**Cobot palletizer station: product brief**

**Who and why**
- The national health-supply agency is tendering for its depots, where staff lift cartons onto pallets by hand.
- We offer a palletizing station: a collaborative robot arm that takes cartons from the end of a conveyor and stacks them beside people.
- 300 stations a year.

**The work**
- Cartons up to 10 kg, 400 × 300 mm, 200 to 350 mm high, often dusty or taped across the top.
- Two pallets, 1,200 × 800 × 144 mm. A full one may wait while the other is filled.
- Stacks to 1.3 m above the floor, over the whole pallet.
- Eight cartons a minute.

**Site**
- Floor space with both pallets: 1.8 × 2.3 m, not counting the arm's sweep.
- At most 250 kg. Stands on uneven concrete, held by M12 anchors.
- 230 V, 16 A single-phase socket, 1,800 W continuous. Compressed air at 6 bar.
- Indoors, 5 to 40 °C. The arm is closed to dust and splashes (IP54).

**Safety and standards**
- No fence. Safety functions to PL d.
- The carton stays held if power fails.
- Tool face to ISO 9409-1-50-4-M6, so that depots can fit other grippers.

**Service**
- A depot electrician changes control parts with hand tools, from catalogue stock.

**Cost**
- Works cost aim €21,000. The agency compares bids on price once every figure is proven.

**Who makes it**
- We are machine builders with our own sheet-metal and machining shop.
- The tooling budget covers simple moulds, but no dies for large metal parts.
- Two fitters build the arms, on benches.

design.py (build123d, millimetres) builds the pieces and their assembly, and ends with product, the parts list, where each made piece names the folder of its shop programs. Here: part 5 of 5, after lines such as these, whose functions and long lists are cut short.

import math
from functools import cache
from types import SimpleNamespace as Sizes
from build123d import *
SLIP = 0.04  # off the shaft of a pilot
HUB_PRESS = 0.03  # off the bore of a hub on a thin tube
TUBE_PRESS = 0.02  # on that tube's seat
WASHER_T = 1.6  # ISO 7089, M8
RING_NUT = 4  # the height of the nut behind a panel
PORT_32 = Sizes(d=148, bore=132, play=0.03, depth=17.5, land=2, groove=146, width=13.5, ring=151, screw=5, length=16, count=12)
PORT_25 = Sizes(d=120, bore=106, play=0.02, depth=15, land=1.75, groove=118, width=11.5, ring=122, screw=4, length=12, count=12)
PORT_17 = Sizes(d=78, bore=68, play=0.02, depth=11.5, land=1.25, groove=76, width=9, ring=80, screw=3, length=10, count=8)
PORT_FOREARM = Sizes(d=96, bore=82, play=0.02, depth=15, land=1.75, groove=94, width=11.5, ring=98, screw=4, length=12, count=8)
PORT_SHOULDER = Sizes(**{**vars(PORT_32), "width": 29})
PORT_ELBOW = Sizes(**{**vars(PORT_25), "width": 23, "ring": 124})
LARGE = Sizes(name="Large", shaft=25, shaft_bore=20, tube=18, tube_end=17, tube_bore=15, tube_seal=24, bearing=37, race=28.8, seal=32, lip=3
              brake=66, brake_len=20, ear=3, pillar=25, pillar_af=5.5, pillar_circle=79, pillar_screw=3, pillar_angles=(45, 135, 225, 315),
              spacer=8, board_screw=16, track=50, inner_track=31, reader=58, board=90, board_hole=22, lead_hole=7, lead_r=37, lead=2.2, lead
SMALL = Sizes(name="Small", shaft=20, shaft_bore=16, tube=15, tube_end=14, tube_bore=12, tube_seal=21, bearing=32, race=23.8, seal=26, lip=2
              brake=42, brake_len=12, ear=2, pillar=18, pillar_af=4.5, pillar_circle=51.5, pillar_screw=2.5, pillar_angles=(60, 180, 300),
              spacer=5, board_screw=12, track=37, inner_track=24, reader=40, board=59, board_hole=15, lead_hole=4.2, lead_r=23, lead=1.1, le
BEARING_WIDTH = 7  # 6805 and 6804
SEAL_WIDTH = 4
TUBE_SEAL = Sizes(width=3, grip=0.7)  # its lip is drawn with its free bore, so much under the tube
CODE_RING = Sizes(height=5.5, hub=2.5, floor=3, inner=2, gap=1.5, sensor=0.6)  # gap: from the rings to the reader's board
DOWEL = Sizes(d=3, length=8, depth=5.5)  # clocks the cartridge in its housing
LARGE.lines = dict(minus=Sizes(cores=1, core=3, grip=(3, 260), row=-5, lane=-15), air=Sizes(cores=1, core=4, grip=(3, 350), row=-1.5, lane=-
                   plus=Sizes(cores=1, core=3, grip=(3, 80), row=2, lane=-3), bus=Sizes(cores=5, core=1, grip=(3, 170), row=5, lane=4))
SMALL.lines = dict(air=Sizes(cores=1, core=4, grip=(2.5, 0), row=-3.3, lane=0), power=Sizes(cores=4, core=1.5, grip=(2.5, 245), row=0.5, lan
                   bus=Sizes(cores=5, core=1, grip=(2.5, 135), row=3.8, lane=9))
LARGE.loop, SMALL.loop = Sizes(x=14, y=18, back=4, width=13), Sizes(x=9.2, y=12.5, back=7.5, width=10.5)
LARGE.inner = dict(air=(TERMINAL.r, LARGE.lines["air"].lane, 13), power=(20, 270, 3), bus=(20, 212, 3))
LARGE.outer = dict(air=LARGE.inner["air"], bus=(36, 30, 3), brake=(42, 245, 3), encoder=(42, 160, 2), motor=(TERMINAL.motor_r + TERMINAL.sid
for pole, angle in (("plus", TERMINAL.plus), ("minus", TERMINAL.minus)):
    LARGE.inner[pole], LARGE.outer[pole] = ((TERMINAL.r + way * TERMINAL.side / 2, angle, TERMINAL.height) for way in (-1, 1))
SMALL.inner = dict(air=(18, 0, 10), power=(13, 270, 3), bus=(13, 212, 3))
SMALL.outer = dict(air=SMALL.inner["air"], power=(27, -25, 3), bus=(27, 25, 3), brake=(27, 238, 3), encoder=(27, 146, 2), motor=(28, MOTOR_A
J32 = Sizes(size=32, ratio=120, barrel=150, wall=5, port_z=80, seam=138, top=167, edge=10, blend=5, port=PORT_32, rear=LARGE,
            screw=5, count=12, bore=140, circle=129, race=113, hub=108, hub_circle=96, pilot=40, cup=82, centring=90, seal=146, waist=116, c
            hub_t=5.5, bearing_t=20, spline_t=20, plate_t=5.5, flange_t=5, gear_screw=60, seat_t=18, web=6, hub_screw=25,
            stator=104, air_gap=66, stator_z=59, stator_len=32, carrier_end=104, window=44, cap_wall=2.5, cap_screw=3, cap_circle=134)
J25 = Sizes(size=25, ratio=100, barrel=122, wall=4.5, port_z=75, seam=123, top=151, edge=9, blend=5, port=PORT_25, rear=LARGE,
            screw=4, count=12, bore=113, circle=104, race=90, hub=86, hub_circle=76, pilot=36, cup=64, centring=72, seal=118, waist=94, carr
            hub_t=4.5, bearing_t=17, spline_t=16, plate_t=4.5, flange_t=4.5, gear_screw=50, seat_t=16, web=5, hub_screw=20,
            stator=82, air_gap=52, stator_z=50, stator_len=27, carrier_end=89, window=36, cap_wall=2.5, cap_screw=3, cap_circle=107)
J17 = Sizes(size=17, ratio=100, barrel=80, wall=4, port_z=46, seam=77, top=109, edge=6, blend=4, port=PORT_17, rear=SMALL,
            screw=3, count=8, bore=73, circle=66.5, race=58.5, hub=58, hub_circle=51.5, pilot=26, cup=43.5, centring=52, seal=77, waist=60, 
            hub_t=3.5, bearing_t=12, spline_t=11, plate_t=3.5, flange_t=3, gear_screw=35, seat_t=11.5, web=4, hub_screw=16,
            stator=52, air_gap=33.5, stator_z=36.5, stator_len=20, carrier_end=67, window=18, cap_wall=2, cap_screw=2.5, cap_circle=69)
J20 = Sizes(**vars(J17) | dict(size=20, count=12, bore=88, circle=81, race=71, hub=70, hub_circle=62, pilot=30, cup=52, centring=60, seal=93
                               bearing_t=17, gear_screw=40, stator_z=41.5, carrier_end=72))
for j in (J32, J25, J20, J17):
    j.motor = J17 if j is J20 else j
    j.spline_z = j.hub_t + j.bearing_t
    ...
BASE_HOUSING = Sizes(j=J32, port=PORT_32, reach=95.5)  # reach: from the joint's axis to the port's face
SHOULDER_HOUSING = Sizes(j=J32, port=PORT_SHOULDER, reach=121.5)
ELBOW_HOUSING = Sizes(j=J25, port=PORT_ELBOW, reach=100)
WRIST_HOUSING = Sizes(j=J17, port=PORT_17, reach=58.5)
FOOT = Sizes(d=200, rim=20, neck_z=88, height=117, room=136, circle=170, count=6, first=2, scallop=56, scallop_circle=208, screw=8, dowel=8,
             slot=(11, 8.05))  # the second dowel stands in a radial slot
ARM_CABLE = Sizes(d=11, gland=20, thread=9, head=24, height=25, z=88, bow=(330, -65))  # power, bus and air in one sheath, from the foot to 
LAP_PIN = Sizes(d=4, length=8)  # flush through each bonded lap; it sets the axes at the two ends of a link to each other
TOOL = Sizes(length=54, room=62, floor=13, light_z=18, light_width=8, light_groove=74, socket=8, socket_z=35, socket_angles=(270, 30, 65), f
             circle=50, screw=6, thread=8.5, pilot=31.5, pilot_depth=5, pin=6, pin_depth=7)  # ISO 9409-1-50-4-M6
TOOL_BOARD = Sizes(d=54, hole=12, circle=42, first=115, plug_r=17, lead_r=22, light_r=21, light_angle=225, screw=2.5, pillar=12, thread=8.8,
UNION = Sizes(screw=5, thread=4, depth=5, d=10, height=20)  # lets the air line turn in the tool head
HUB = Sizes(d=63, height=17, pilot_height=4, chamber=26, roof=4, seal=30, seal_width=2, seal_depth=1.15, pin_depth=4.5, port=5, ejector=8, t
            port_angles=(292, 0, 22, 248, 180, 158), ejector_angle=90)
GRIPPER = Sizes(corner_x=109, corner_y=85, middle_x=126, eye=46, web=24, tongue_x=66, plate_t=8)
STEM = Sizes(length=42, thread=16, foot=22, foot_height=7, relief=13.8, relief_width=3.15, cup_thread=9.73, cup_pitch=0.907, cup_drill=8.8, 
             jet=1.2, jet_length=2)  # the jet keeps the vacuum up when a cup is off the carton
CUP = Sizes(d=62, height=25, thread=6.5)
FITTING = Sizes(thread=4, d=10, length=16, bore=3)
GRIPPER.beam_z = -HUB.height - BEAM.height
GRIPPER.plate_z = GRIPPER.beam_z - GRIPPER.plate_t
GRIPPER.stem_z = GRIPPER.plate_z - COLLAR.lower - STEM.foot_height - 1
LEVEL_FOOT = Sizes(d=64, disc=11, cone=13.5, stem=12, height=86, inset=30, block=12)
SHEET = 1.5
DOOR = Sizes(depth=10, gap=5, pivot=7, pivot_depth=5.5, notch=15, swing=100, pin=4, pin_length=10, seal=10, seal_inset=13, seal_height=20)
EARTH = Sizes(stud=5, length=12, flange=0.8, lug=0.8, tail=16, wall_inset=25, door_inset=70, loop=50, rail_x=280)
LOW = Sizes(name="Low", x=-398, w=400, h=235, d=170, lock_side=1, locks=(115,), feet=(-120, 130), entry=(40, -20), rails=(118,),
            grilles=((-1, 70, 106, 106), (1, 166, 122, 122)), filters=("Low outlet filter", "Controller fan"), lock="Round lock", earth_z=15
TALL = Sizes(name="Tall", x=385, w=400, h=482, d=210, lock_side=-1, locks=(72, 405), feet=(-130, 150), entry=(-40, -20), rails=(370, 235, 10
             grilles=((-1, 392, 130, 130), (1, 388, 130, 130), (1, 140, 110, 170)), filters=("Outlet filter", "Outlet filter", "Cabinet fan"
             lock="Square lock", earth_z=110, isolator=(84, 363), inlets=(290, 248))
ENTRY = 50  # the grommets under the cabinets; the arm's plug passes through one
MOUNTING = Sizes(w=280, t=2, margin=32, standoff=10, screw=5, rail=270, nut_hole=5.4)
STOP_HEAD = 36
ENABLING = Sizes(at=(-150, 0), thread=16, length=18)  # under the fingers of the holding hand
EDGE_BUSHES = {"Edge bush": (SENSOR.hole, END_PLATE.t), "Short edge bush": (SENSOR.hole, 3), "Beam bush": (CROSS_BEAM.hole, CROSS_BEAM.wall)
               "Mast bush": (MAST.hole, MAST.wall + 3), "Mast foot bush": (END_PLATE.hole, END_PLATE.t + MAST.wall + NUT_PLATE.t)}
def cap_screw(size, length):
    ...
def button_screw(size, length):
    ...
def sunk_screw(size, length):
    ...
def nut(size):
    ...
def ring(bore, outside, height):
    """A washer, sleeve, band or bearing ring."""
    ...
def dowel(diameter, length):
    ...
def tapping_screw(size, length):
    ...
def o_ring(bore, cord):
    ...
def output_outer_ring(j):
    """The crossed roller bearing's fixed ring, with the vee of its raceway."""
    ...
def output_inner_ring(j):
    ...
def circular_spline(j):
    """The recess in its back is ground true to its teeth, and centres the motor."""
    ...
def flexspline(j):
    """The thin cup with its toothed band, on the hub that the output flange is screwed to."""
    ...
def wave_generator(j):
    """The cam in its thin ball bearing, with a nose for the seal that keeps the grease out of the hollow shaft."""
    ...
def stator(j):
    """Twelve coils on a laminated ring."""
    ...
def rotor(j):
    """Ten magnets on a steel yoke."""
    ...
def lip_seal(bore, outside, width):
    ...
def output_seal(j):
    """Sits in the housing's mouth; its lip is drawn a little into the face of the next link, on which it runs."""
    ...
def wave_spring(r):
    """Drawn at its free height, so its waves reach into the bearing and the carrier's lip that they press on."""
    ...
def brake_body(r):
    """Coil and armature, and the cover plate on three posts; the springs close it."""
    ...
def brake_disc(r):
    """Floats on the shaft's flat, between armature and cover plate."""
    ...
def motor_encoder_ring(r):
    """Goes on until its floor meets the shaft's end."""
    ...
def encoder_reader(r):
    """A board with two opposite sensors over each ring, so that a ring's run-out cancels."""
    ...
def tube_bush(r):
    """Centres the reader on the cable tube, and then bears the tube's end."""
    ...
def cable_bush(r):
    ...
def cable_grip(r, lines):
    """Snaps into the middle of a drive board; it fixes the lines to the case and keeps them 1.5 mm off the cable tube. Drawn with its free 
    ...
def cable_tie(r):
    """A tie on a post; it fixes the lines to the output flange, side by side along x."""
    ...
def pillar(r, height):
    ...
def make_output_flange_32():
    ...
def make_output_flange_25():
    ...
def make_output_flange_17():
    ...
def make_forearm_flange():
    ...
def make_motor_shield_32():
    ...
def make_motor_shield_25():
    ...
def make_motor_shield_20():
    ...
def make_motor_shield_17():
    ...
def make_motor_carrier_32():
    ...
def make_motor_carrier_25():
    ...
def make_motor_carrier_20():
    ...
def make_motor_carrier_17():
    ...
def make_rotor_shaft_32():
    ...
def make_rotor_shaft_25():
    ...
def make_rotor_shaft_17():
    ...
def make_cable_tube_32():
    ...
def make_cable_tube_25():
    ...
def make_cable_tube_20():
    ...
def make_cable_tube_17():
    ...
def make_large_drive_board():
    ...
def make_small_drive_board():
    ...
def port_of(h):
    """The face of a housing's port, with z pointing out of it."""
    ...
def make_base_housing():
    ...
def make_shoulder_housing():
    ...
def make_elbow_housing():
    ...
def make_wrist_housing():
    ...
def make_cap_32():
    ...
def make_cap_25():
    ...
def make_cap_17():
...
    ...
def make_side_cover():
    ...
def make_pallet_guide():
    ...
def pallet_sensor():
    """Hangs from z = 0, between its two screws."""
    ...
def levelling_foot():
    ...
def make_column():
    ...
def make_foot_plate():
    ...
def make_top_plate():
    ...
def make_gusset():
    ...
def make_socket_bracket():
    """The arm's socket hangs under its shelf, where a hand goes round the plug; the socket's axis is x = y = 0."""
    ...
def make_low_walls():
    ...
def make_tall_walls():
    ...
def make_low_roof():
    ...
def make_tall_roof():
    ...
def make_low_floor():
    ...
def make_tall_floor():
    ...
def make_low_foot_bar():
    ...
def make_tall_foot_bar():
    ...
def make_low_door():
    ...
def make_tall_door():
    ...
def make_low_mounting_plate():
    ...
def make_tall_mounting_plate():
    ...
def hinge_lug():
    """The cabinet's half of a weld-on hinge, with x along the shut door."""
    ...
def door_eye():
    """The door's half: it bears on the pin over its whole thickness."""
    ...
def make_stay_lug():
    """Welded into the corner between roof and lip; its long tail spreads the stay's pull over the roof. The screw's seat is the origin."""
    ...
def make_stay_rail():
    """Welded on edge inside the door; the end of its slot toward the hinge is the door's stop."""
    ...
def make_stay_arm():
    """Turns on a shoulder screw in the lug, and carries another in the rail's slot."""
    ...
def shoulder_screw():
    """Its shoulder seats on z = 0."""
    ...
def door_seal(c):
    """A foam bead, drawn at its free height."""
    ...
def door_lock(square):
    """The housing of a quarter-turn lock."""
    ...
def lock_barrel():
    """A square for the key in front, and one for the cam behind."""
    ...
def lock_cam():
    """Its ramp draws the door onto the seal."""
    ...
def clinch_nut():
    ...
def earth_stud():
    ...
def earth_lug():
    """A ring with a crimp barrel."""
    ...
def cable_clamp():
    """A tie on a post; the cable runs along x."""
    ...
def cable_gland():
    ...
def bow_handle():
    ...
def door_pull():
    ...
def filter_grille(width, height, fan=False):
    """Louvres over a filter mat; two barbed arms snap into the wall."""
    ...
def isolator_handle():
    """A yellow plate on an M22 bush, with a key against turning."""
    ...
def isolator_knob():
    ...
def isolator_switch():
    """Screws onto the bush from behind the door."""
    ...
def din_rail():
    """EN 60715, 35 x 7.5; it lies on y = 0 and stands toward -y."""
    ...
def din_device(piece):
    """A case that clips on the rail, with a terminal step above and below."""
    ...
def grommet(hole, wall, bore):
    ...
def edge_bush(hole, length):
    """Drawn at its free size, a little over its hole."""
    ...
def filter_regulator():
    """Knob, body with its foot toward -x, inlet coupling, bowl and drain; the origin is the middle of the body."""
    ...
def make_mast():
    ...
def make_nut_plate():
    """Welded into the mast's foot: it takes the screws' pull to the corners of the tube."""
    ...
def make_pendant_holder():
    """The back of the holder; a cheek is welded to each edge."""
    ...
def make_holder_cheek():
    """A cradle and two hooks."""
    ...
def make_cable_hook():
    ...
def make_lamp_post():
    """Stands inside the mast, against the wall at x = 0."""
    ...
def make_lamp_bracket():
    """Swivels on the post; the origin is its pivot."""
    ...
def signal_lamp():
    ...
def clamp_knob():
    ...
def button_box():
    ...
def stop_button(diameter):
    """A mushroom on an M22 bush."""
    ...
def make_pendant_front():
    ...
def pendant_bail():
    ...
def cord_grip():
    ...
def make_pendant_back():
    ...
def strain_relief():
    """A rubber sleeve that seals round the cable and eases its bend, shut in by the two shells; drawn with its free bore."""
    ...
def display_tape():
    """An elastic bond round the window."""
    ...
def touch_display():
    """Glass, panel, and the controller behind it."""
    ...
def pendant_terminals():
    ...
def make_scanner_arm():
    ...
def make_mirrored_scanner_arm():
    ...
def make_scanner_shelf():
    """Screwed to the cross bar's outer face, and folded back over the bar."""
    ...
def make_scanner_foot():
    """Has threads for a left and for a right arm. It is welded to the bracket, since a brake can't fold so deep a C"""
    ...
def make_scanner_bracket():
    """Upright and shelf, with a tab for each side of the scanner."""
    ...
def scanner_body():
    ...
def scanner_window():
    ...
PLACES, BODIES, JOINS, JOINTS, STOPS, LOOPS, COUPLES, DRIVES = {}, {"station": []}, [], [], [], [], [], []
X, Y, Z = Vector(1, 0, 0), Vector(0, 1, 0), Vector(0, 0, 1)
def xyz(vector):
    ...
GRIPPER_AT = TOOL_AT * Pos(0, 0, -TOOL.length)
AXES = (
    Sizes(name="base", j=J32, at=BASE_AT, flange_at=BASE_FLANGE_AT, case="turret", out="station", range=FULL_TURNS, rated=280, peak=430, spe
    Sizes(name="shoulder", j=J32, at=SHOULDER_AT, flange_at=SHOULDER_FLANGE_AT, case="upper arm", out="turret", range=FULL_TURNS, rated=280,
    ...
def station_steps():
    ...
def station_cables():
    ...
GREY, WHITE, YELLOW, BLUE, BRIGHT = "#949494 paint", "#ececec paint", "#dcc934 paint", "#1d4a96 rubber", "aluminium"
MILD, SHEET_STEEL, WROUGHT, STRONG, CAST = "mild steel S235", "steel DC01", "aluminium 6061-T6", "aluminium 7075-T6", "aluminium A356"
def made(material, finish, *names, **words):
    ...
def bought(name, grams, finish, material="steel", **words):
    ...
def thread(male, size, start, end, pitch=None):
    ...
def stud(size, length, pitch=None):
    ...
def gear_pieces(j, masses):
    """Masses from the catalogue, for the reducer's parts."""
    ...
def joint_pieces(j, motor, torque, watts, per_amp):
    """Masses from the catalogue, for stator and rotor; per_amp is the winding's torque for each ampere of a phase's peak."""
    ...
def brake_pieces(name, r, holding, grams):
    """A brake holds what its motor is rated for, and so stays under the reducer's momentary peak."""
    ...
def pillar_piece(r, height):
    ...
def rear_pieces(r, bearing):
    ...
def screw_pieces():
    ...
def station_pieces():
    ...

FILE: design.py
def arm_pieces():
    black, red = "black anodised", "red anodised"
    return {
        **gear_pieces(J32, (480, 420, 1000, 600, 700)), **gear_pieces(J25, (230, 190, 480, 290, 310)),
        **gear_pieces(J20, (95, 100, 260, 250, 210)), **gear_pieces(J17, (70, 70, 190, 130, 110)),
        **joint_pieces(J32, (820, 330), 3.2, 800, 0.125), **joint_pieces(J25, (430, 170), 1.6, 500, 0.1), **joint_pieces(J17, (130, 45), 0.42, 130, 0.095),
        **brake_pieces("Large", LARGE, 3.2, 300), **brake_pieces("Elbow", LARGE, 1.6, 300), **brake_pieces("Small", SMALL, 0.5, 60),
        **rear_pieces(LARGE, "BEARING 6805"), **rear_pieces(SMALL, "BEARING 6804"),
        **{f"{name} cable grip": bought(f"slit rubber grommet for a {j.rear.board_hole} mm hole and {len(j.loom.lines)} lines", 1, "black rubber", "rubber EPDM")
           for name, j in (("Large", J32), ("Elbow", J25), ("Small", J17))},
        **made(CAST, WHITE, "Base housing", "Shoulder housing", "Elbow housing", "Wrist housing", "Elbow bend"),
        **made(WROUGHT, WHITE, "Arm cone", "Forearm sleeve"),
        **made(WROUGHT, "dark grey anodised", "Foot"), **made(WROUGHT, "chrome", "Tool head"),
        **made(WROUGHT, BRIGHT, "Upper arm tube", "Forearm tube", "Arm collar", "Wrist plug", "Cup stem"),
        **made(STRONG, BRIGHT, "Forearm flange"), **made("aluminium 5052-H32", BRIGHT, "Foot cover"),
        "Arm gland": bought("cable gland M20 x 1.5 for cables of 7 to 13 mm", 11, "black plastic", "PA6", threads=stud(ARM_CABLE.gland, ARM_CABLE.thread, 1.5)),
        **made("silicone", BLUE, "Forearm ring", "Shoulder band", "Elbow band"),
        **made("silicone", "#ececec rubber", "Sleeve band"),
        **made("FR4", "green plastic", "Tool board"),
        **made(WROUGHT, black, "Gripper hub", "Gripper beam", "Cup plate"),
        **made(WROUGHT, red, "Upper collar", "Lower collar"),
        "Cartridge dowel": {"bought": "ISO2338 3x8"}, "Lap pin": {"bought": "ISO2338 4x8"}, "Tool pin": {"bought": "ISO2338 6x10"}, "O-ring": {"bought": "ORING 30x1.5", "material": "rubber NBR"},
        "Tool pillar": pillar_piece(SMALL, TOOL_BOARD.pillar),
        "Light strip": bought("LED strip in silicone, 24 V 1 W", 5, "#e4ecff plastic", "silicone"),
        "Free-drive button": bought("push button M8, 24 V", 5, "black plastic", "PA6", threads=stud(TOOL.socket, 8)),
        "Tool socket": bought("panel socket M8, 4 poles, 24 V", 6, "black plastic", "brass", threads=stud(TOOL.socket, 8)),
        "Air outlet": bought("push-in bulkhead fitting M8 for 4 mm tube", 6, "black plastic", "brass", threads=stud(TOOL.socket, 8)),
        "Rotary union": bought("rotary union for 4 mm air tube, on an M5 stud", 9, "steel", "brass", threads=stud(UNION.screw, UNION.thread)),
        "Push-in fitting": bought("push-in fitting M5 for 6 mm tube", 4, "#3c7fd0 plastic", "brass", threads=stud(HUB.port, FITTING.thread)),
        "Ejector": bought("compact vacuum ejector, 1 mm nozzle, 40 l/min, with normally open valve, vacuum switch and silencer, 24 V 2 W", 120, "black plastic", "PA6", threads=stud(HUB.ejector, 6)),
        "Suction cup": bought("bellows suction cup 62 mm, G1/8", 25, "#14704c rubber", "TPU", threads=[thread(True, STEM.cup_thread, (0, 0, 0), (0, 0, CUP.thread), STEM.cup_pitch)]),
    }

def close_fits():
    """Bore and seat of the press fit that turns each cable tube, and the code ring on it, with its output flange; and every port and spigot."""
    flanges = (("Output flange 32", J32, PORT_32), ("Output flange 25", J25, PORT_25), ("Forearm flange", J20, PORT_FOREARM), ("Output flange 17", J17, PORT_17))
    housings = (("Base housing", BASE_HOUSING), ("Shoulder housing", SHOULDER_HOUSING), ("Elbow housing", ELBOW_HOUSING), ("Wrist housing", WRIST_HOUSING))
    ports = [("Foot", PORT_32, Pos(0, 0, FOOT.height)), ("Elbow bend", PORT_25, Location()), ("Elbow bend", PORT_FOREARM, ELBOW_PORT), ("Tool head", PORT_17, Location()),
             *((name, h.port, port_of(h)) for name, h in housings)]
    spigots = [("Arm cone", PORT_SHOULDER), ("Arm collar", PORT_ELBOW), ("Wrist plug", PORT_17), *((name, p) for name, _, p in flanges)]
    fits = {}

    def hold(piece, diameter, band, z=0, at=Location()):
        fits.setdefault(piece, {"features": []})["features"].append({"at": xyz((at * Pos(diameter / 2, 0, z)).position), "size": band})

    for name, j, _ in flanges:
        hold(name, j.rear.tube_end - HUB_PRESS, "H7")
        hold(f"Cable tube {j.size}", j.rear.tube_end + TUBE_PRESS, "h7")
    for name, p, at in ports:
        hold(name, p.bore, "H7", -p.depth / 2, at)
    for name, p in spigots:
        hold(name, p.bore - p.play, "js6", -p.depth / 2)
    return fits


def move(seconds, base, shoulder, elbow, spin, roll=0):
    return {"move": dict(zip((a.name for a in AXES), (base, shoulder, elbow, roll, shoulder + elbow, spin))), "seconds": seconds}


def copies(piece, shape):
    return [place * shape for place in PLACES[piece]]


if __name__ == "__main__":
    order = station_steps()
    assembly = Compound(children=[
        *copies("Pedestal pad", make_pedestal_pad()),  # Pedestal pad
        *copies("Base rail", make_base_rail()),  # Base rail
        *copies("Cable tray", make_cable_tray()),  # Cable tray
        *copies("Cross beam", make_cross_beam()),  # Cross beam
        *copies("End plate", make_end_plate()),  # End plate
        *copies("Cross bar", make_cross_bar()),  # Cross bar
        *copies("Foot block", make_foot_block()),  # Foot block
        *copies("Anchor tab", make_anchor_tab()),  # Anchor tab
        *copies("Pallet guide", make_pallet_guide()),  # Pallet guide
        *copies("Side cover", make_side_cover()),  # Side cover
        *copies("Foot plate", make_foot_plate()),  # Foot plate
        *copies("Column", make_column()),  # Column
        *copies("Gusset", make_gusset()),  # Gusset
        *copies("Top plate", make_top_plate()),  # Top plate
        *copies("Mast", make_mast()),  # Mast
        *copies("Nut plate", make_nut_plate()),  # Nut plate
        *copies("Pendant holder", make_pendant_holder()),  # Pendant holder
        *copies("Holder cheek", make_holder_cheek()),  # Holder cheek
        *copies("Cable hook", make_cable_hook()),  # Cable hook
        *copies("Lamp post", make_lamp_post()),  # Lamp post
        *copies("Lamp bracket", make_lamp_bracket()),  # Lamp bracket
        *copies("Left deck", make_left_deck()),  # Left deck
        *copies("Right deck", make_right_deck()),  # Right deck
        *copies("Adjusting block", make_adjusting_block()),  # Adjusting block
        *copies("Low walls", make_low_walls()),  # Low walls
        *copies("Low floor", make_low_floor()),  # Low floor
        *copies("Low foot bar", make_low_foot_bar()),  # Low foot bar
        *copies("Low roof", make_low_roof()),  # Low roof
        *copies("Low mounting plate", make_low_mounting_plate()),  # Low mounting plate
        *copies("Low door", make_low_door()),  # Low door
        *copies("Tall walls", make_tall_walls()),  # Tall walls
        *copies("Tall floor", make_tall_floor()),  # Tall floor
        *copies("Tall foot bar", make_tall_foot_bar()),  # Tall foot bar
        *copies("Tall roof", make_tall_roof()),  # Tall roof
        *copies("Tall mounting plate", make_tall_mounting_plate()),  # Tall mounting plate
        *copies("Tall door", make_tall_door()),  # Tall door
        *copies("Stay lug", make_stay_lug()),  # Stay lug
        *copies("Stay rail", make_stay_rail()),  # Stay rail
        *copies("Stay arm", make_stay_arm()),  # Stay arm
        *copies("Socket bracket", make_socket_bracket()),  # Socket bracket
        *copies("Scanner arm", make_scanner_arm()),  # Scanner arm
        *copies("Scanner foot", make_scanner_foot()),  # Scanner foot
        *copies("Scanner bracket", make_scanner_bracket()),  # Scanner bracket
        *copies("Mirrored scanner arm", make_mirrored_scanner_arm()),  # Mirrored scanner arm
        *copies("Scanner shelf", make_scanner_shelf()),  # Scanner shelf
        *copies("Foot", make_foot()),  # Foot
        *copies("Foot cover", make_foot_cover()),  # Foot cover
        *copies("Base housing", make_base_housing()),  # Base housing
        *copies("Motor carrier 32", make_motor_carrier_32()),  # Motor carrier 32
        *copies("Rotor shaft 32", make_rotor_shaft_32()),  # Rotor shaft 32
        *copies("Motor shield 32", make_motor_shield_32()),  # Motor shield 32
        *copies("Output flange 32", make_output_flange_32()),  # Output flange 32
        *copies("Cable tube 32", make_cable_tube_32()),  # Cable tube 32
        *copies("Large drive board", make_large_drive_board()),  # Large drive board
        *copies("Joint ring 32", make_joint_ring_32()),  # Joint ring 32
        *copies("Shoulder housing", make_shoulder_housing()),  # Shoulder housing
        *copies("Upper arm tube", make_upper_arm_tube()),  # Upper arm tube
        *copies("Arm cone", make_arm_cone()),  # Arm cone
        *copies("Arm collar", make_arm_collar()),  # Arm collar
        *copies("Shoulder band", make_shoulder_band()),  # Shoulder band
        *copies("Elbow housing", make_elbow_housing()),  # Elbow housing
        *copies("Motor carrier 25", make_motor_carrier_25()),  # Motor carrier 25
        *copies("Rotor shaft 25", make_rotor_shaft_25()),  # Rotor shaft 25
        *copies("Motor shield 25", make_motor_shield_25()),  # Motor shield 25
        *copies("Output flange 25", make_output_flange_25()),  # Output flange 25
        *copies("Cable tube 25", make_cable_tube_25()),  # Cable tube 25
        *copies("Elbow band", make_elbow_band()),  # Elbow band
        *copies("Elbow bend", make_elbow_bend()),  # Elbow bend
        *copies("Joint ring 25", make_joint_ring_25()),  # Joint ring 25
        *copies("Forearm sleeve", make_forearm_sleeve()),  # Forearm sleeve
        *copies("Motor carrier 20", make_motor_carrier_20()),  # Motor carrier 20
        *copies("Motor shield 20", make_motor_shield_20()),  # Motor shield 20
        *copies("Cable tube 20", make_cable_tube_20()),  # Cable tube 20
        *copies("Motor carrier 17", make_motor_carrier_17()),  # Motor carrier 17
        *copies("Rotor shaft 17", make_rotor_shaft_17()),  # Rotor shaft 17
        *copies("Motor shield 17", make_motor_shield_17()),  # Motor shield 17
        *copies("Forearm flange", make_forearm_flange()),  # Forearm flange
        *copies("Cable tube 17", make_cable_tube_17()),  # Cable tube 17
        *copies("Small drive board", make_small_drive_board()),  # Small drive board
        *copies("Forearm tube", make_forearm_tube()),  # Forearm tube
        *copies("Wrist plug", make_wrist_plug()),  # Wrist plug
        *copies("Sleeve band", make_sleeve_band()),  # Sleeve band
        *copies("Forearm ring", make_forearm_ring()),  # Forearm ring
        *copies("Wrist housing", make_wrist_housing()),  # Wrist housing
        *copies("Output flange 17", make_output_flange_17()),  # Output flange 17
        *copies("Joint ring 17", make_joint_ring_17()),  # Joint ring 17
        *copies("Tool head", make_tool_head()),  # Tool head
        *copies("Tool board", make_tool_board()),  # Tool board
        *copies("Gasket 32", make_gasket_32()),  # Gasket 32
        *copies("Cap 32", make_cap_32()),  # Cap 32
        *copies("Gasket 25", make_gasket_25()),  # Gasket 25
        *copies("Cap 25", make_cap_25()),  # Cap 25
        *copies("Gasket 17", make_gasket_17()),  # Gasket 17
        *copies("Cap 17", make_cap_17()),  # Cap 17
        *copies("Gripper hub", make_gripper_hub()),  # Gripper hub
        *copies("Gripper beam", make_gripper_beam()),  # Gripper beam
        *copies("Cup plate", make_cup_plate()),  # Cup plate
        *copies("Lower collar", make_lower_collar()),  # Lower collar
        *copies("Cup stem", make_cup_stem()),  # Cup stem
        *copies("Upper collar", make_upper_collar()),  # Upper collar
        *copies("Pendant front", make_pendant_front()),  # Pendant front
        *copies("Pendant back", make_pendant_back()),  # Pendant back
        *copies("Earth stud", earth_stud()),  # Earth stud
        *copies("Earth lug", earth_lug()),  # Earth lug
        *copies("Earth nut", nut(EARTH.stud)),  # Earth nut
        *copies("Lock nut M12", nut(LEVEL_FOOT.stem)),  # Lock nut M12
        *copies("Slot nut", slot_nut()),  # Slot nut
        *copies("Levelling foot", levelling_foot()),  # Levelling foot
        *copies("Edge bush", edge_bush(*EDGE_BUSHES["Edge bush"])),  # Edge bush
        *copies("Beam bush", edge_bush(*EDGE_BUSHES["Beam bush"])),  # Beam bush
        *copies("Pallet sensor", pallet_sensor()),  # Pallet sensor
        *copies("Foot dowel", dowel(FOOT.dowel, 20)),  # Foot dowel
        *copies("Arm socket", arm_socket()),  # Arm socket
        *copies("Arm plug", arm_plug()),  # Arm plug
        *copies("Arm gland", screw_in(ARM_CABLE.gland, ARM_CABLE.thread, ARM_CABLE.head, ARM_CABLE.height, ARM_CABLE.d, 6)),  # Arm gland
        *copies("Cable gland", cable_gland()),  # Cable gland
        *copies("Button box", button_box()),  # Button box
        *copies("Mast bush", edge_bush(*EDGE_BUSHES["Mast bush"])),  # Mast bush
        *copies("Push button", screw_in(22, 20, 29, 9)),  # Push button
        *copies("Stop button", stop_button(STOP_HEAD)),  # Stop button
        *copies("Signal lamp", signal_lamp()),  # Signal lamp
        *copies("Ring nut M16", ring(16, 22, RING_NUT)),  # Ring nut M16
        *copies("Clamp knob", clamp_knob()),  # Clamp knob
        *copies("Mast foot bush", edge_bush(*EDGE_BUSHES["Mast foot bush"])),  # Mast foot bush
        *copies("Clinch standoff", ring(MOUNTING.screw, 7.1, MOUNTING.standoff)),  # Clinch standoff
        *copies("Hinge lug", hinge_lug()),  # Hinge lug
        *copies("Shoulder screw", shoulder_screw()),  # Shoulder screw
        *copies("Door eye", door_eye()),  # Door eye
        *copies("Bow handle", bow_handle()),  # Bow handle
        *copies("Grommet", grommet(ENTRY, SHEET, ENTRY - 8)),  # Grommet
        *copies("Low outlet filter", filter_grille(*LOW.grilles[0][2:])),  # Low outlet filter
        *copies("Controller fan", filter_grille(*LOW.grilles[1][2:], fan=True)),  # Controller fan
        *copies("Clinch nut", clinch_nut()),  # Clinch nut
        *copies("DIN rail", din_rail()),  # DIN rail
        *copies("Arm controller", din_device("Arm controller")),  # Arm controller
        *copies("Brake chopper", din_device("Brake chopper")),  # Brake chopper
        *copies("Drive supply", din_device("Drive supply")),  # Drive supply
        *copies("Low door seal", door_seal(LOW)),  # Low door seal
        *copies("Round lock", door_lock(square=False)),  # Round lock
        *copies("Round lock barrel", lock_barrel()),  # Round lock barrel
        *copies("Lock cam", lock_cam()),  # Lock cam
        *copies("Door pull", door_pull()),  # Door pull
        *copies("Door pin", dowel(DOOR.pin, DOOR.pin_length)),  # Door pin
        *copies("Outlet filter", filter_grille(*TALL.grilles[0][2:])),  # Outlet filter
        *copies("Cabinet fan", filter_grille(*TALL.grilles[2][2:], fan=True)),  # Cabinet fan
        *copies("Mains inlet", screw_in(20, 12, 27, 30, collar=6)),  # Mains inlet
        *copies("Ring nut M20", ring(20, 26, RING_NUT)),  # Ring nut M20
        *copies("Network socket", screw_in(20, 12, 27, 30, collar=6)),  # Network socket
        *copies("Filter regulator", filter_regulator()),  # Filter regulator
        *copies("Control supply", din_device("Control supply")),  # Control supply
        *copies("Circuit breaker", din_device("Circuit breaker")),  # Circuit breaker
        *copies("Drive breaker", din_device("Drive breaker")),  # Drive breaker
        *copies("Safety controller", din_device("Safety controller")),  # Safety controller
        *copies("Contactor", din_device("Contactor")),  # Contactor
        *copies("Terminal strip", din_device("Terminal strip")),  # Terminal strip
        *copies("Cable clamp", cable_clamp()),  # Cable clamp
        *copies("Tall door seal", door_seal(TALL)),  # Tall door seal
        *copies("Square lock", door_lock(square=True)),  # Square lock
        *copies("Square lock barrel", lock_barrel()),  # Square lock barrel
        *copies("Isolator plate", isolator_handle()),  # Isolator plate
        *copies("Isolator knob", isolator_knob()),  # Isolator knob
        *copies("Isolator switch", isolator_switch()),  # Isolator switch
        *copies("Short edge bush", edge_bush(*EDGE_BUSHES["Short edge bush"])),  # Short edge bush
        *copies("Scanner", scanner_body()),  # Scanner
        *copies("Scanner window", scanner_window()),  # Scanner window
        *copies("Cartridge dowel", dowel(DOWEL.d, DOWEL.length)),  # Cartridge dowel
        *copies("Lap pin", dowel(LAP_PIN.d, LAP_PIN.length)),  # Lap pin
        *copies("Large bearing inner ring", ring(LARGE.shaft, LARGE.race, BEARING_WIDTH)),  # Large bearing inner ring
        *copies("Large bearing outer ring", ring(LARGE.race + 0.4, LARGE.bearing, BEARING_WIDTH)),  # Large bearing outer ring
        *copies("Stator 32", stator(J32)),  # Stator 32
        *copies("Rotor 32", rotor(J32)),  # Rotor 32
        *copies("Large wave spring", wave_spring(LARGE)),  # Large wave spring
        *copies("Large tube bush", tube_bush(LARGE)),  # Large tube bush
        *copies("Large shaft seal", lip_seal(LARGE.shaft, LARGE.seal, SEAL_WIDTH)),  # Large shaft seal
        *copies("Wave generator 32", wave_generator(J32)),  # Wave generator 32
        *copies("Flexspline 32", flexspline(J32)),  # Flexspline 32
        *copies("Circular spline 32", circular_spline(J32)),  # Circular spline 32
        *copies("Output bearing outer ring 32", output_outer_ring(J32)),  # Output bearing outer ring 32
        *copies("Output bearing inner ring 32", output_inner_ring(J32)),  # Output bearing inner ring 32
        *copies("Tube seal 32", lip_seal(LARGE.tube - TUBE_SEAL.grip, LARGE.tube_seal, TUBE_SEAL.width)),  # Tube seal 32
        *copies("Output seal 32", output_seal(J32)),  # Output seal 32
        *copies("Large cable bush", cable_bush(LARGE)),  # Large cable bush
        *copies("Large cable tie", cable_tie(LARGE)),  # Large cable tie
        *copies("Large cable grip", cable_grip(LARGE, LARGE.lines)),  # Large cable grip
        *copies("Large brake disc", brake_disc(LARGE)),  # Large brake disc
        *copies("Large brake", brake_body(LARGE)),  # Large brake
        *copies("Large pillar", pillar(LARGE, LARGE.pillar)),  # Large pillar
        *copies("Large motor encoder ring", motor_encoder_ring(LARGE)),  # Large motor encoder ring
        *copies("Large output encoder ring", ring(LARGE.tube_end + SLIP, LARGE.inner_track, CODE_RING.inner)),  # Large output encoder ring
        *copies("Large encoder reader", encoder_reader(LARGE)),  # Large encoder reader
        *copies("Large board spacer", ring(LARGE.pillar_screw + 0.2, LARGE.pillar_af, LARGE.spacer)),  # Large board spacer
        *copies("Stator 25", stator(J25)),  # Stator 25
        *copies("Rotor 25", rotor(J25)),  # Rotor 25
        *copies("Wave generator 25", wave_generator(J25)),  # Wave generator 25
        *copies("Flexspline 25", flexspline(J25)),  # Flexspline 25
        *copies("Circular spline 25", circular_spline(J25)),  # Circular spline 25
        *copies("Output bearing outer ring 25", output_outer_ring(J25)),  # Output bearing outer ring 25
        *copies("Output bearing inner ring 25", output_inner_ring(J25)),  # Output bearing inner ring 25
        *copies("Tube seal 25", lip_seal(LARGE.tube - TUBE_SEAL.grip, LARGE.tube_seal, TUBE_SEAL.width)),  # Tube seal 25
        *copies("Output seal 25", output_seal(J25)),  # Output seal 25
        *copies("Elbow cable grip", cable_grip(LARGE, SMALL.lines)),  # Elbow cable grip
        *copies("Elbow brake disc", brake_disc(LARGE)),  # Elbow brake disc
        *copies("Elbow brake", brake_body(LARGE)),  # Elbow brake
        *copies("Wave generator 20", wave_generator(J20)),  # Wave generator 20
        *copies("Flexspline 20", flexspline(J20)),  # Flexspline 20
        *copies("Circular spline 20", circular_spline(J20)),  # Circular spline 20
        *copies("Output bearing outer ring 20", output_outer_ring(J20)),  # Output bearing outer ring 20
        *copies("Output bearing inner ring 20", output_inner_ring(J20)),  # Output bearing inner ring 20
        *copies("Tube seal 20", lip_seal(SMALL.tube - TUBE_SEAL.grip, SMALL.tube_seal, TUBE_SEAL.width)),  # Tube seal 20
        *copies("Output seal 20", output_seal(J20)),  # Output seal 20
        *copies("Small bearing inner ring", ring(SMALL.shaft, SMALL.race, BEARING_WIDTH)),  # Small bearing inner ring
        *copies("Small bearing outer ring", ring(SMALL.race + 0.4, SMALL.bearing, BEARING_WIDTH)),  # Small bearing outer ring
        *copies("Stator 17", stator(J17)),  # Stator 17
        *copies("Rotor 17", rotor(J17)),  # Rotor 17
        *copies("Small wave spring", wave_spring(SMALL)),  # Small wave spring
        *copies("Small tube bush", tube_bush(SMALL)),  # Small tube bush
        *copies("Small shaft seal", lip_seal(SMALL.shaft, SMALL.seal, SEAL_WIDTH)),  # Small shaft seal
        *copies("Wave generator 17", wave_generator(J17)),  # Wave generator 17
        *copies("Flexspline 17", flexspline(J17)),  # Flexspline 17
        *copies("Circular spline 17", circular_spline(J17)),  # Circular spline 17
        *copies("Output bearing outer ring 17", output_outer_ring(J17)),  # Output bearing outer ring 17
        *copies("Output bearing inner ring 17", output_inner_ring(J17)),  # Output bearing inner ring 17
        *copies("Tube seal 17", lip_seal(SMALL.tube - TUBE_SEAL.grip, SMALL.tube_seal, TUBE_SEAL.width)),  # Tube seal 17
        *copies("Output seal 17", output_seal(J17)),  # Output seal 17
        *copies("Small cable bush", cable_bush(SMALL)),  # Small cable bush
        *copies("Small cable tie", cable_tie(SMALL)),  # Small cable tie
        *copies("Small cable grip", cable_grip(SMALL, SMALL.lines)),  # Small cable grip
        *copies("Small brake disc", brake_disc(SMALL)),  # Small brake disc
        *copies("Small brake", brake_body(SMALL)),  # Small brake
        *copies("Small pillar", pillar(SMALL, SMALL.pillar)),  # Small pillar
        *copies("Small motor encoder ring", motor_encoder_ring(SMALL)),  # Small motor encoder ring
        *copies("Small output encoder ring", ring(SMALL.tube_end + SLIP, SMALL.inner_track, CODE_RING.inner)),  # Small output encoder ring
        *copies("Small encoder reader", encoder_reader(SMALL)),  # Small encoder reader
        *copies("Small board spacer", ring(SMALL.pillar_screw + 0.2, SMALL.pillar_af, SMALL.spacer)),  # Small board spacer
        *copies("Light strip", ring(TOOL.light_groove, PORT_17.d, TOOL.light_width)),  # Light strip
        *copies("Free-drive button", screw_in(TOOL.socket, 8, 12, 4, collar=1.5)),  # Free-drive button
        *copies("Tool socket", screw_in(TOOL.socket, 8, 11, TOOL.fitting, collar=4)),  # Tool socket
        *copies("Air outlet", screw_in(TOOL.socket, 8, 11, TOOL.fitting, 4, 2)),  # Air outlet
        *copies("Rotary union", screw_in(UNION.screw, UNION.thread, UNION.d, UNION.height, collar=3)),  # Rotary union
        *copies("Tool pillar", pillar(SMALL, TOOL_BOARD.pillar)),  # Tool pillar
        *copies("Washer M8", ring(8.4, 16, WASHER_T)),  # Washer M8
        *copies("Tool pin", dowel(TOOL.pin, 10)),  # Tool pin
        *copies("Ejector", ejector()),  # Ejector
        *copies("Push-in fitting", screw_in(HUB.port, FITTING.thread, FITTING.d, FITTING.length, FITTING.bore, 3)),  # Push-in fitting
        *copies("O-ring", o_ring(HUB.seal, 1.5)),  # O-ring
        *copies("Suction cup", suction_cup()),  # Suction cup
        *copies("Display tape", display_tape()),  # Display tape
        *copies("Touch display", touch_display()),  # Touch display
        *copies("Ring nut M22", ring(22, 28, RING_NUT)),  # Ring nut M22
        *copies("Key switch", screw_in(16, 18, 23, 7, collar=3)),  # Key switch
        *copies("Enabling switch", screw_in(ENABLING.thread, ENABLING.length, 24, 7, collar=3)),  # Enabling switch
        *copies("Pendant terminals", pendant_terminals()),  # Pendant terminals
        *copies("Strain relief", strain_relief()),  # Strain relief
        *copies("Cord grip", cord_grip()),  # Cord grip
        *copies("Pendant bail", pendant_bail()),  # Pendant bail
        *copies("Tapping screw", tapping_screw(3.5, 13)),  # Tapping screw
        *copies("Button screw M4x6", button_screw(4, 6)),  # Button screw M4x6
        *copies("Button screw M4x8", button_screw(4, 8)),  # Button screw M4x8
        *copies("Button screw M4x10", button_screw(4, 10)),  # Button screw M4x10
        *copies("Button screw M5x10", button_screw(5, 10)),  # Button screw M5x10
        *copies("Button screw M5x12", button_screw(5, 12)),  # Button screw M5x12
        *copies("Button screw M6x8", button_screw(6, 8)),  # Button screw M6x8
        *copies("Button screw M6x20", button_screw(6, 20)),  # Button screw M6x20
        *copies("Button screw M8x12", button_screw(8, 12)),  # Button screw M8x12
        *copies("Countersunk screw M3x8", sunk_screw(3, 8)),  # Countersunk screw M3x8
        *copies("Countersunk screw M3x10", sunk_screw(3, 10)),  # Countersunk screw M3x10
        *copies("Countersunk screw M4x12", sunk_screw(4, 12)),  # Countersunk screw M4x12
        *copies("Countersunk screw M5x16", sunk_screw(5, 16)),  # Countersunk screw M5x16
        *copies("Socket screw M2.5x6", cap_screw(2.5, 6)),  # Socket screw M2.5x6
        *copies("Socket screw M2.5x12", cap_screw(2.5, 12)),  # Socket screw M2.5x12
        *copies("Socket screw M3x8", cap_screw(3, 8)),  # Socket screw M3x8
        *copies("Socket screw M3x10", cap_screw(3, 10)),  # Socket screw M3x10
        *copies("Socket screw M3x12", cap_screw(3, 12)),  # Socket screw M3x12
        *copies("Socket screw M3x16", cap_screw(3, 16)),  # Socket screw M3x16
        *copies("Socket screw M3x35", cap_screw(3, 35)),  # Socket screw M3x35
        *copies("Socket screw M3x40", cap_screw(3, 40)),  # Socket screw M3x40
        *copies("Socket screw M4x10", cap_screw(4, 10)),  # Socket screw M4x10
        *copies("Socket screw M4x20", cap_screw(4, 20)),  # Socket screw M4x20
        *copies("Socket screw M4x50", cap_screw(4, 50)),  # Socket screw M4x50
        *copies("Socket screw M5x20", cap_screw(5, 20)),  # Socket screw M5x20
        *copies("Socket screw M5x25", cap_screw(5, 25)),  # Socket screw M5x25
        *copies("Socket screw M5x60", cap_screw(5, 60)),  # Socket screw M5x60
        *copies("Socket screw M6x30", cap_screw(6, 30)),  # Socket screw M6x30
        *copies("Socket screw M8x16", cap_screw(8, 16)),  # Socket screw M8x16
        *copies("Socket screw M8x25", cap_screw(8, 25)),  # Socket screw M8x25
        *copies("Socket screw M8x30", cap_screw(8, 30)),  # Socket screw M8x30
        *copies("Socket screw M12x35", cap_screw(12, 35)),  # Socket screw M12x35
    ])

    product = {
        "name": "Cobot palletizer station",
        "yearly": 300,
        "pieces": {**station_pieces(), **arm_pieces(), **screw_pieces()},
        "bodies": BODIES,
        "joins": JOINS,

        "joints": sorted(JOINTS, key=lambda joint: "holds_by" in joint),  # the arm first, then what is set by hand
        "stops": STOPS,
        "loops": LOOPS,
        "couples": COUPLES,
        "drives": DRIVES,
        "tolerances": close_fits(),
        "tools": [{"on": "Gripper hub-1", "at": xyz(GRIPPER_AT.position + Z * (GRIPPER.stem_z - CUP.height)), "payload_kg": 10}],
        # 230 V 16 A: mains inlet, main switch, breaker; from there the control supply and the drive supply. Earth goes with each.
        # Earth also goes to a stud of its own on each cabinet, on each door and on the base.
        # 48 V 31 A (47 A for 4 s) from the drive supply, on two lines that pass the arm's plug in the tall cabinet and have one return:
        #   motors and brakes: drive breaker 32 A, both poles of both contactors, brake chopper, then from drive board to drive board (2 x AWG 12 in PTFE on ring lugs
        #           to the elbow; beyond the 12 A fuse on the elbow's board 4 x AWG 20, two for each pole). Peak phase currents: 38 A base and shoulder, 27 A elbow,
        #           8 A each wrist joint. At full speed and peak torque a winding needs 42 V at most between its leads, of the 44 V that reach it, and a large joint
        #           draws 28 A; the arm controller keeps the sum within the supply's, and the wrists' within their fuse's. The six brake coils take 1 A.
        #   logic:  1 A fuse, never switched, one core of the bus; 0.3 A for drive boards, encoders and tool board.
        # The bus is 5 x AWG 26: logic, the drives' CAN pair and the safety CAN pair. It has no ground core, so no motor current can return through it;
        # only the last lead has a sixth core, as the tool board's sole return.
        # 24 V 10 A: control supply, safety controller, terminal strip with its 4 A fuses; from there arm controller, pendant, button box, lamp, three scanners, four pallet sensors, fans.
        # Each motor, brake and encoder reader has its own lead to the drive board of its joint. The tool board ends both CAN pairs, and makes 24 V for the
        # ejector's valve and vacuum switch, the light strip and the free-drive button.
        # Each drive board has two channels. Its drive chip reads the motor's encoder and talks to the arm controller; its monitor chip reads the output's encoder
        # and the phase currents, and talks to the safety controller on the second pair. They compare their angles. The monitor has its own switch in the
        # gate drivers' 12 V (safe torque off) and in the brake coil's return, and opens both on a stop, a mismatch, or 10 ms without the safety controller's word.
        # Both stop buttons, the key, the enabling switch and the scanners go on two channels to the safety controller; the pendant's go by its terminals, not by its computer.
        # The safety controller watches joint positions, tool speed and force: 250 mm/s in teaching, free-drive and a scanner's warning field. A protective field, a stop
        # button or the enabling switch has the drives brake on their path; when they stand, or at once if they leave the ramp, the monitors cut torque and brakes,
        # and both contactors drop.
        # The mast's three push buttons are start, pause and reset, and are 24 V inputs only. Nothing bridges a contactor, and no brake lifts before its motor holds the load.
        # To free a person without power, the arm is pushed away against its brakes, which slip at about 360 N at the level arm's tool and hold again;
        # with power, key and enabling switch give free-drive, in which the motors carry the weight.
        # The ejector's valve is open without current, so a stop leaves the carton on the cups.
        "cables": station_cables(),
        "order": order,  # every screw in the arm and the gripper goes in with medium threadlocker; only those of the five caps go in dry, since it would crack the plastic
        "show": [
            move(1.7, base=-130, shoulder=-10, elbow=-25, roll=25, spin=-180),
            move(0.5, base=-130, shoulder=-20, elbow=-38, spin=-180),
            move(0.5, base=-130, shoulder=-10, elbow=-20, spin=-150),
            move(2.5, base=-42, shoulder=-20, elbow=-25, spin=140),
            move(0.8, base=-42, shoulder=-40, elbow=-45, spin=180),
        ],
        # The flow is the way through one cup and its stem, and its 0.7 bar lie below the air outside
        "spec": {"grams": 200000, "volts": 230, "watts": 1800, "mates": [["Tool head-1", "PCD 50"]],
                 "flows": [{"of": "air", "bar": 0.7, "bore": STEM.jet, "in": xyz((GRIPPER_AT * cup_places(GRIPPER.stem_z - 2)[0]).position),
                            "out": xyz((GRIPPER_AT * cup_places(GRIPPER.stem_z + STEM.length + FITTING.length - 2)[0]).position)}]},
    }
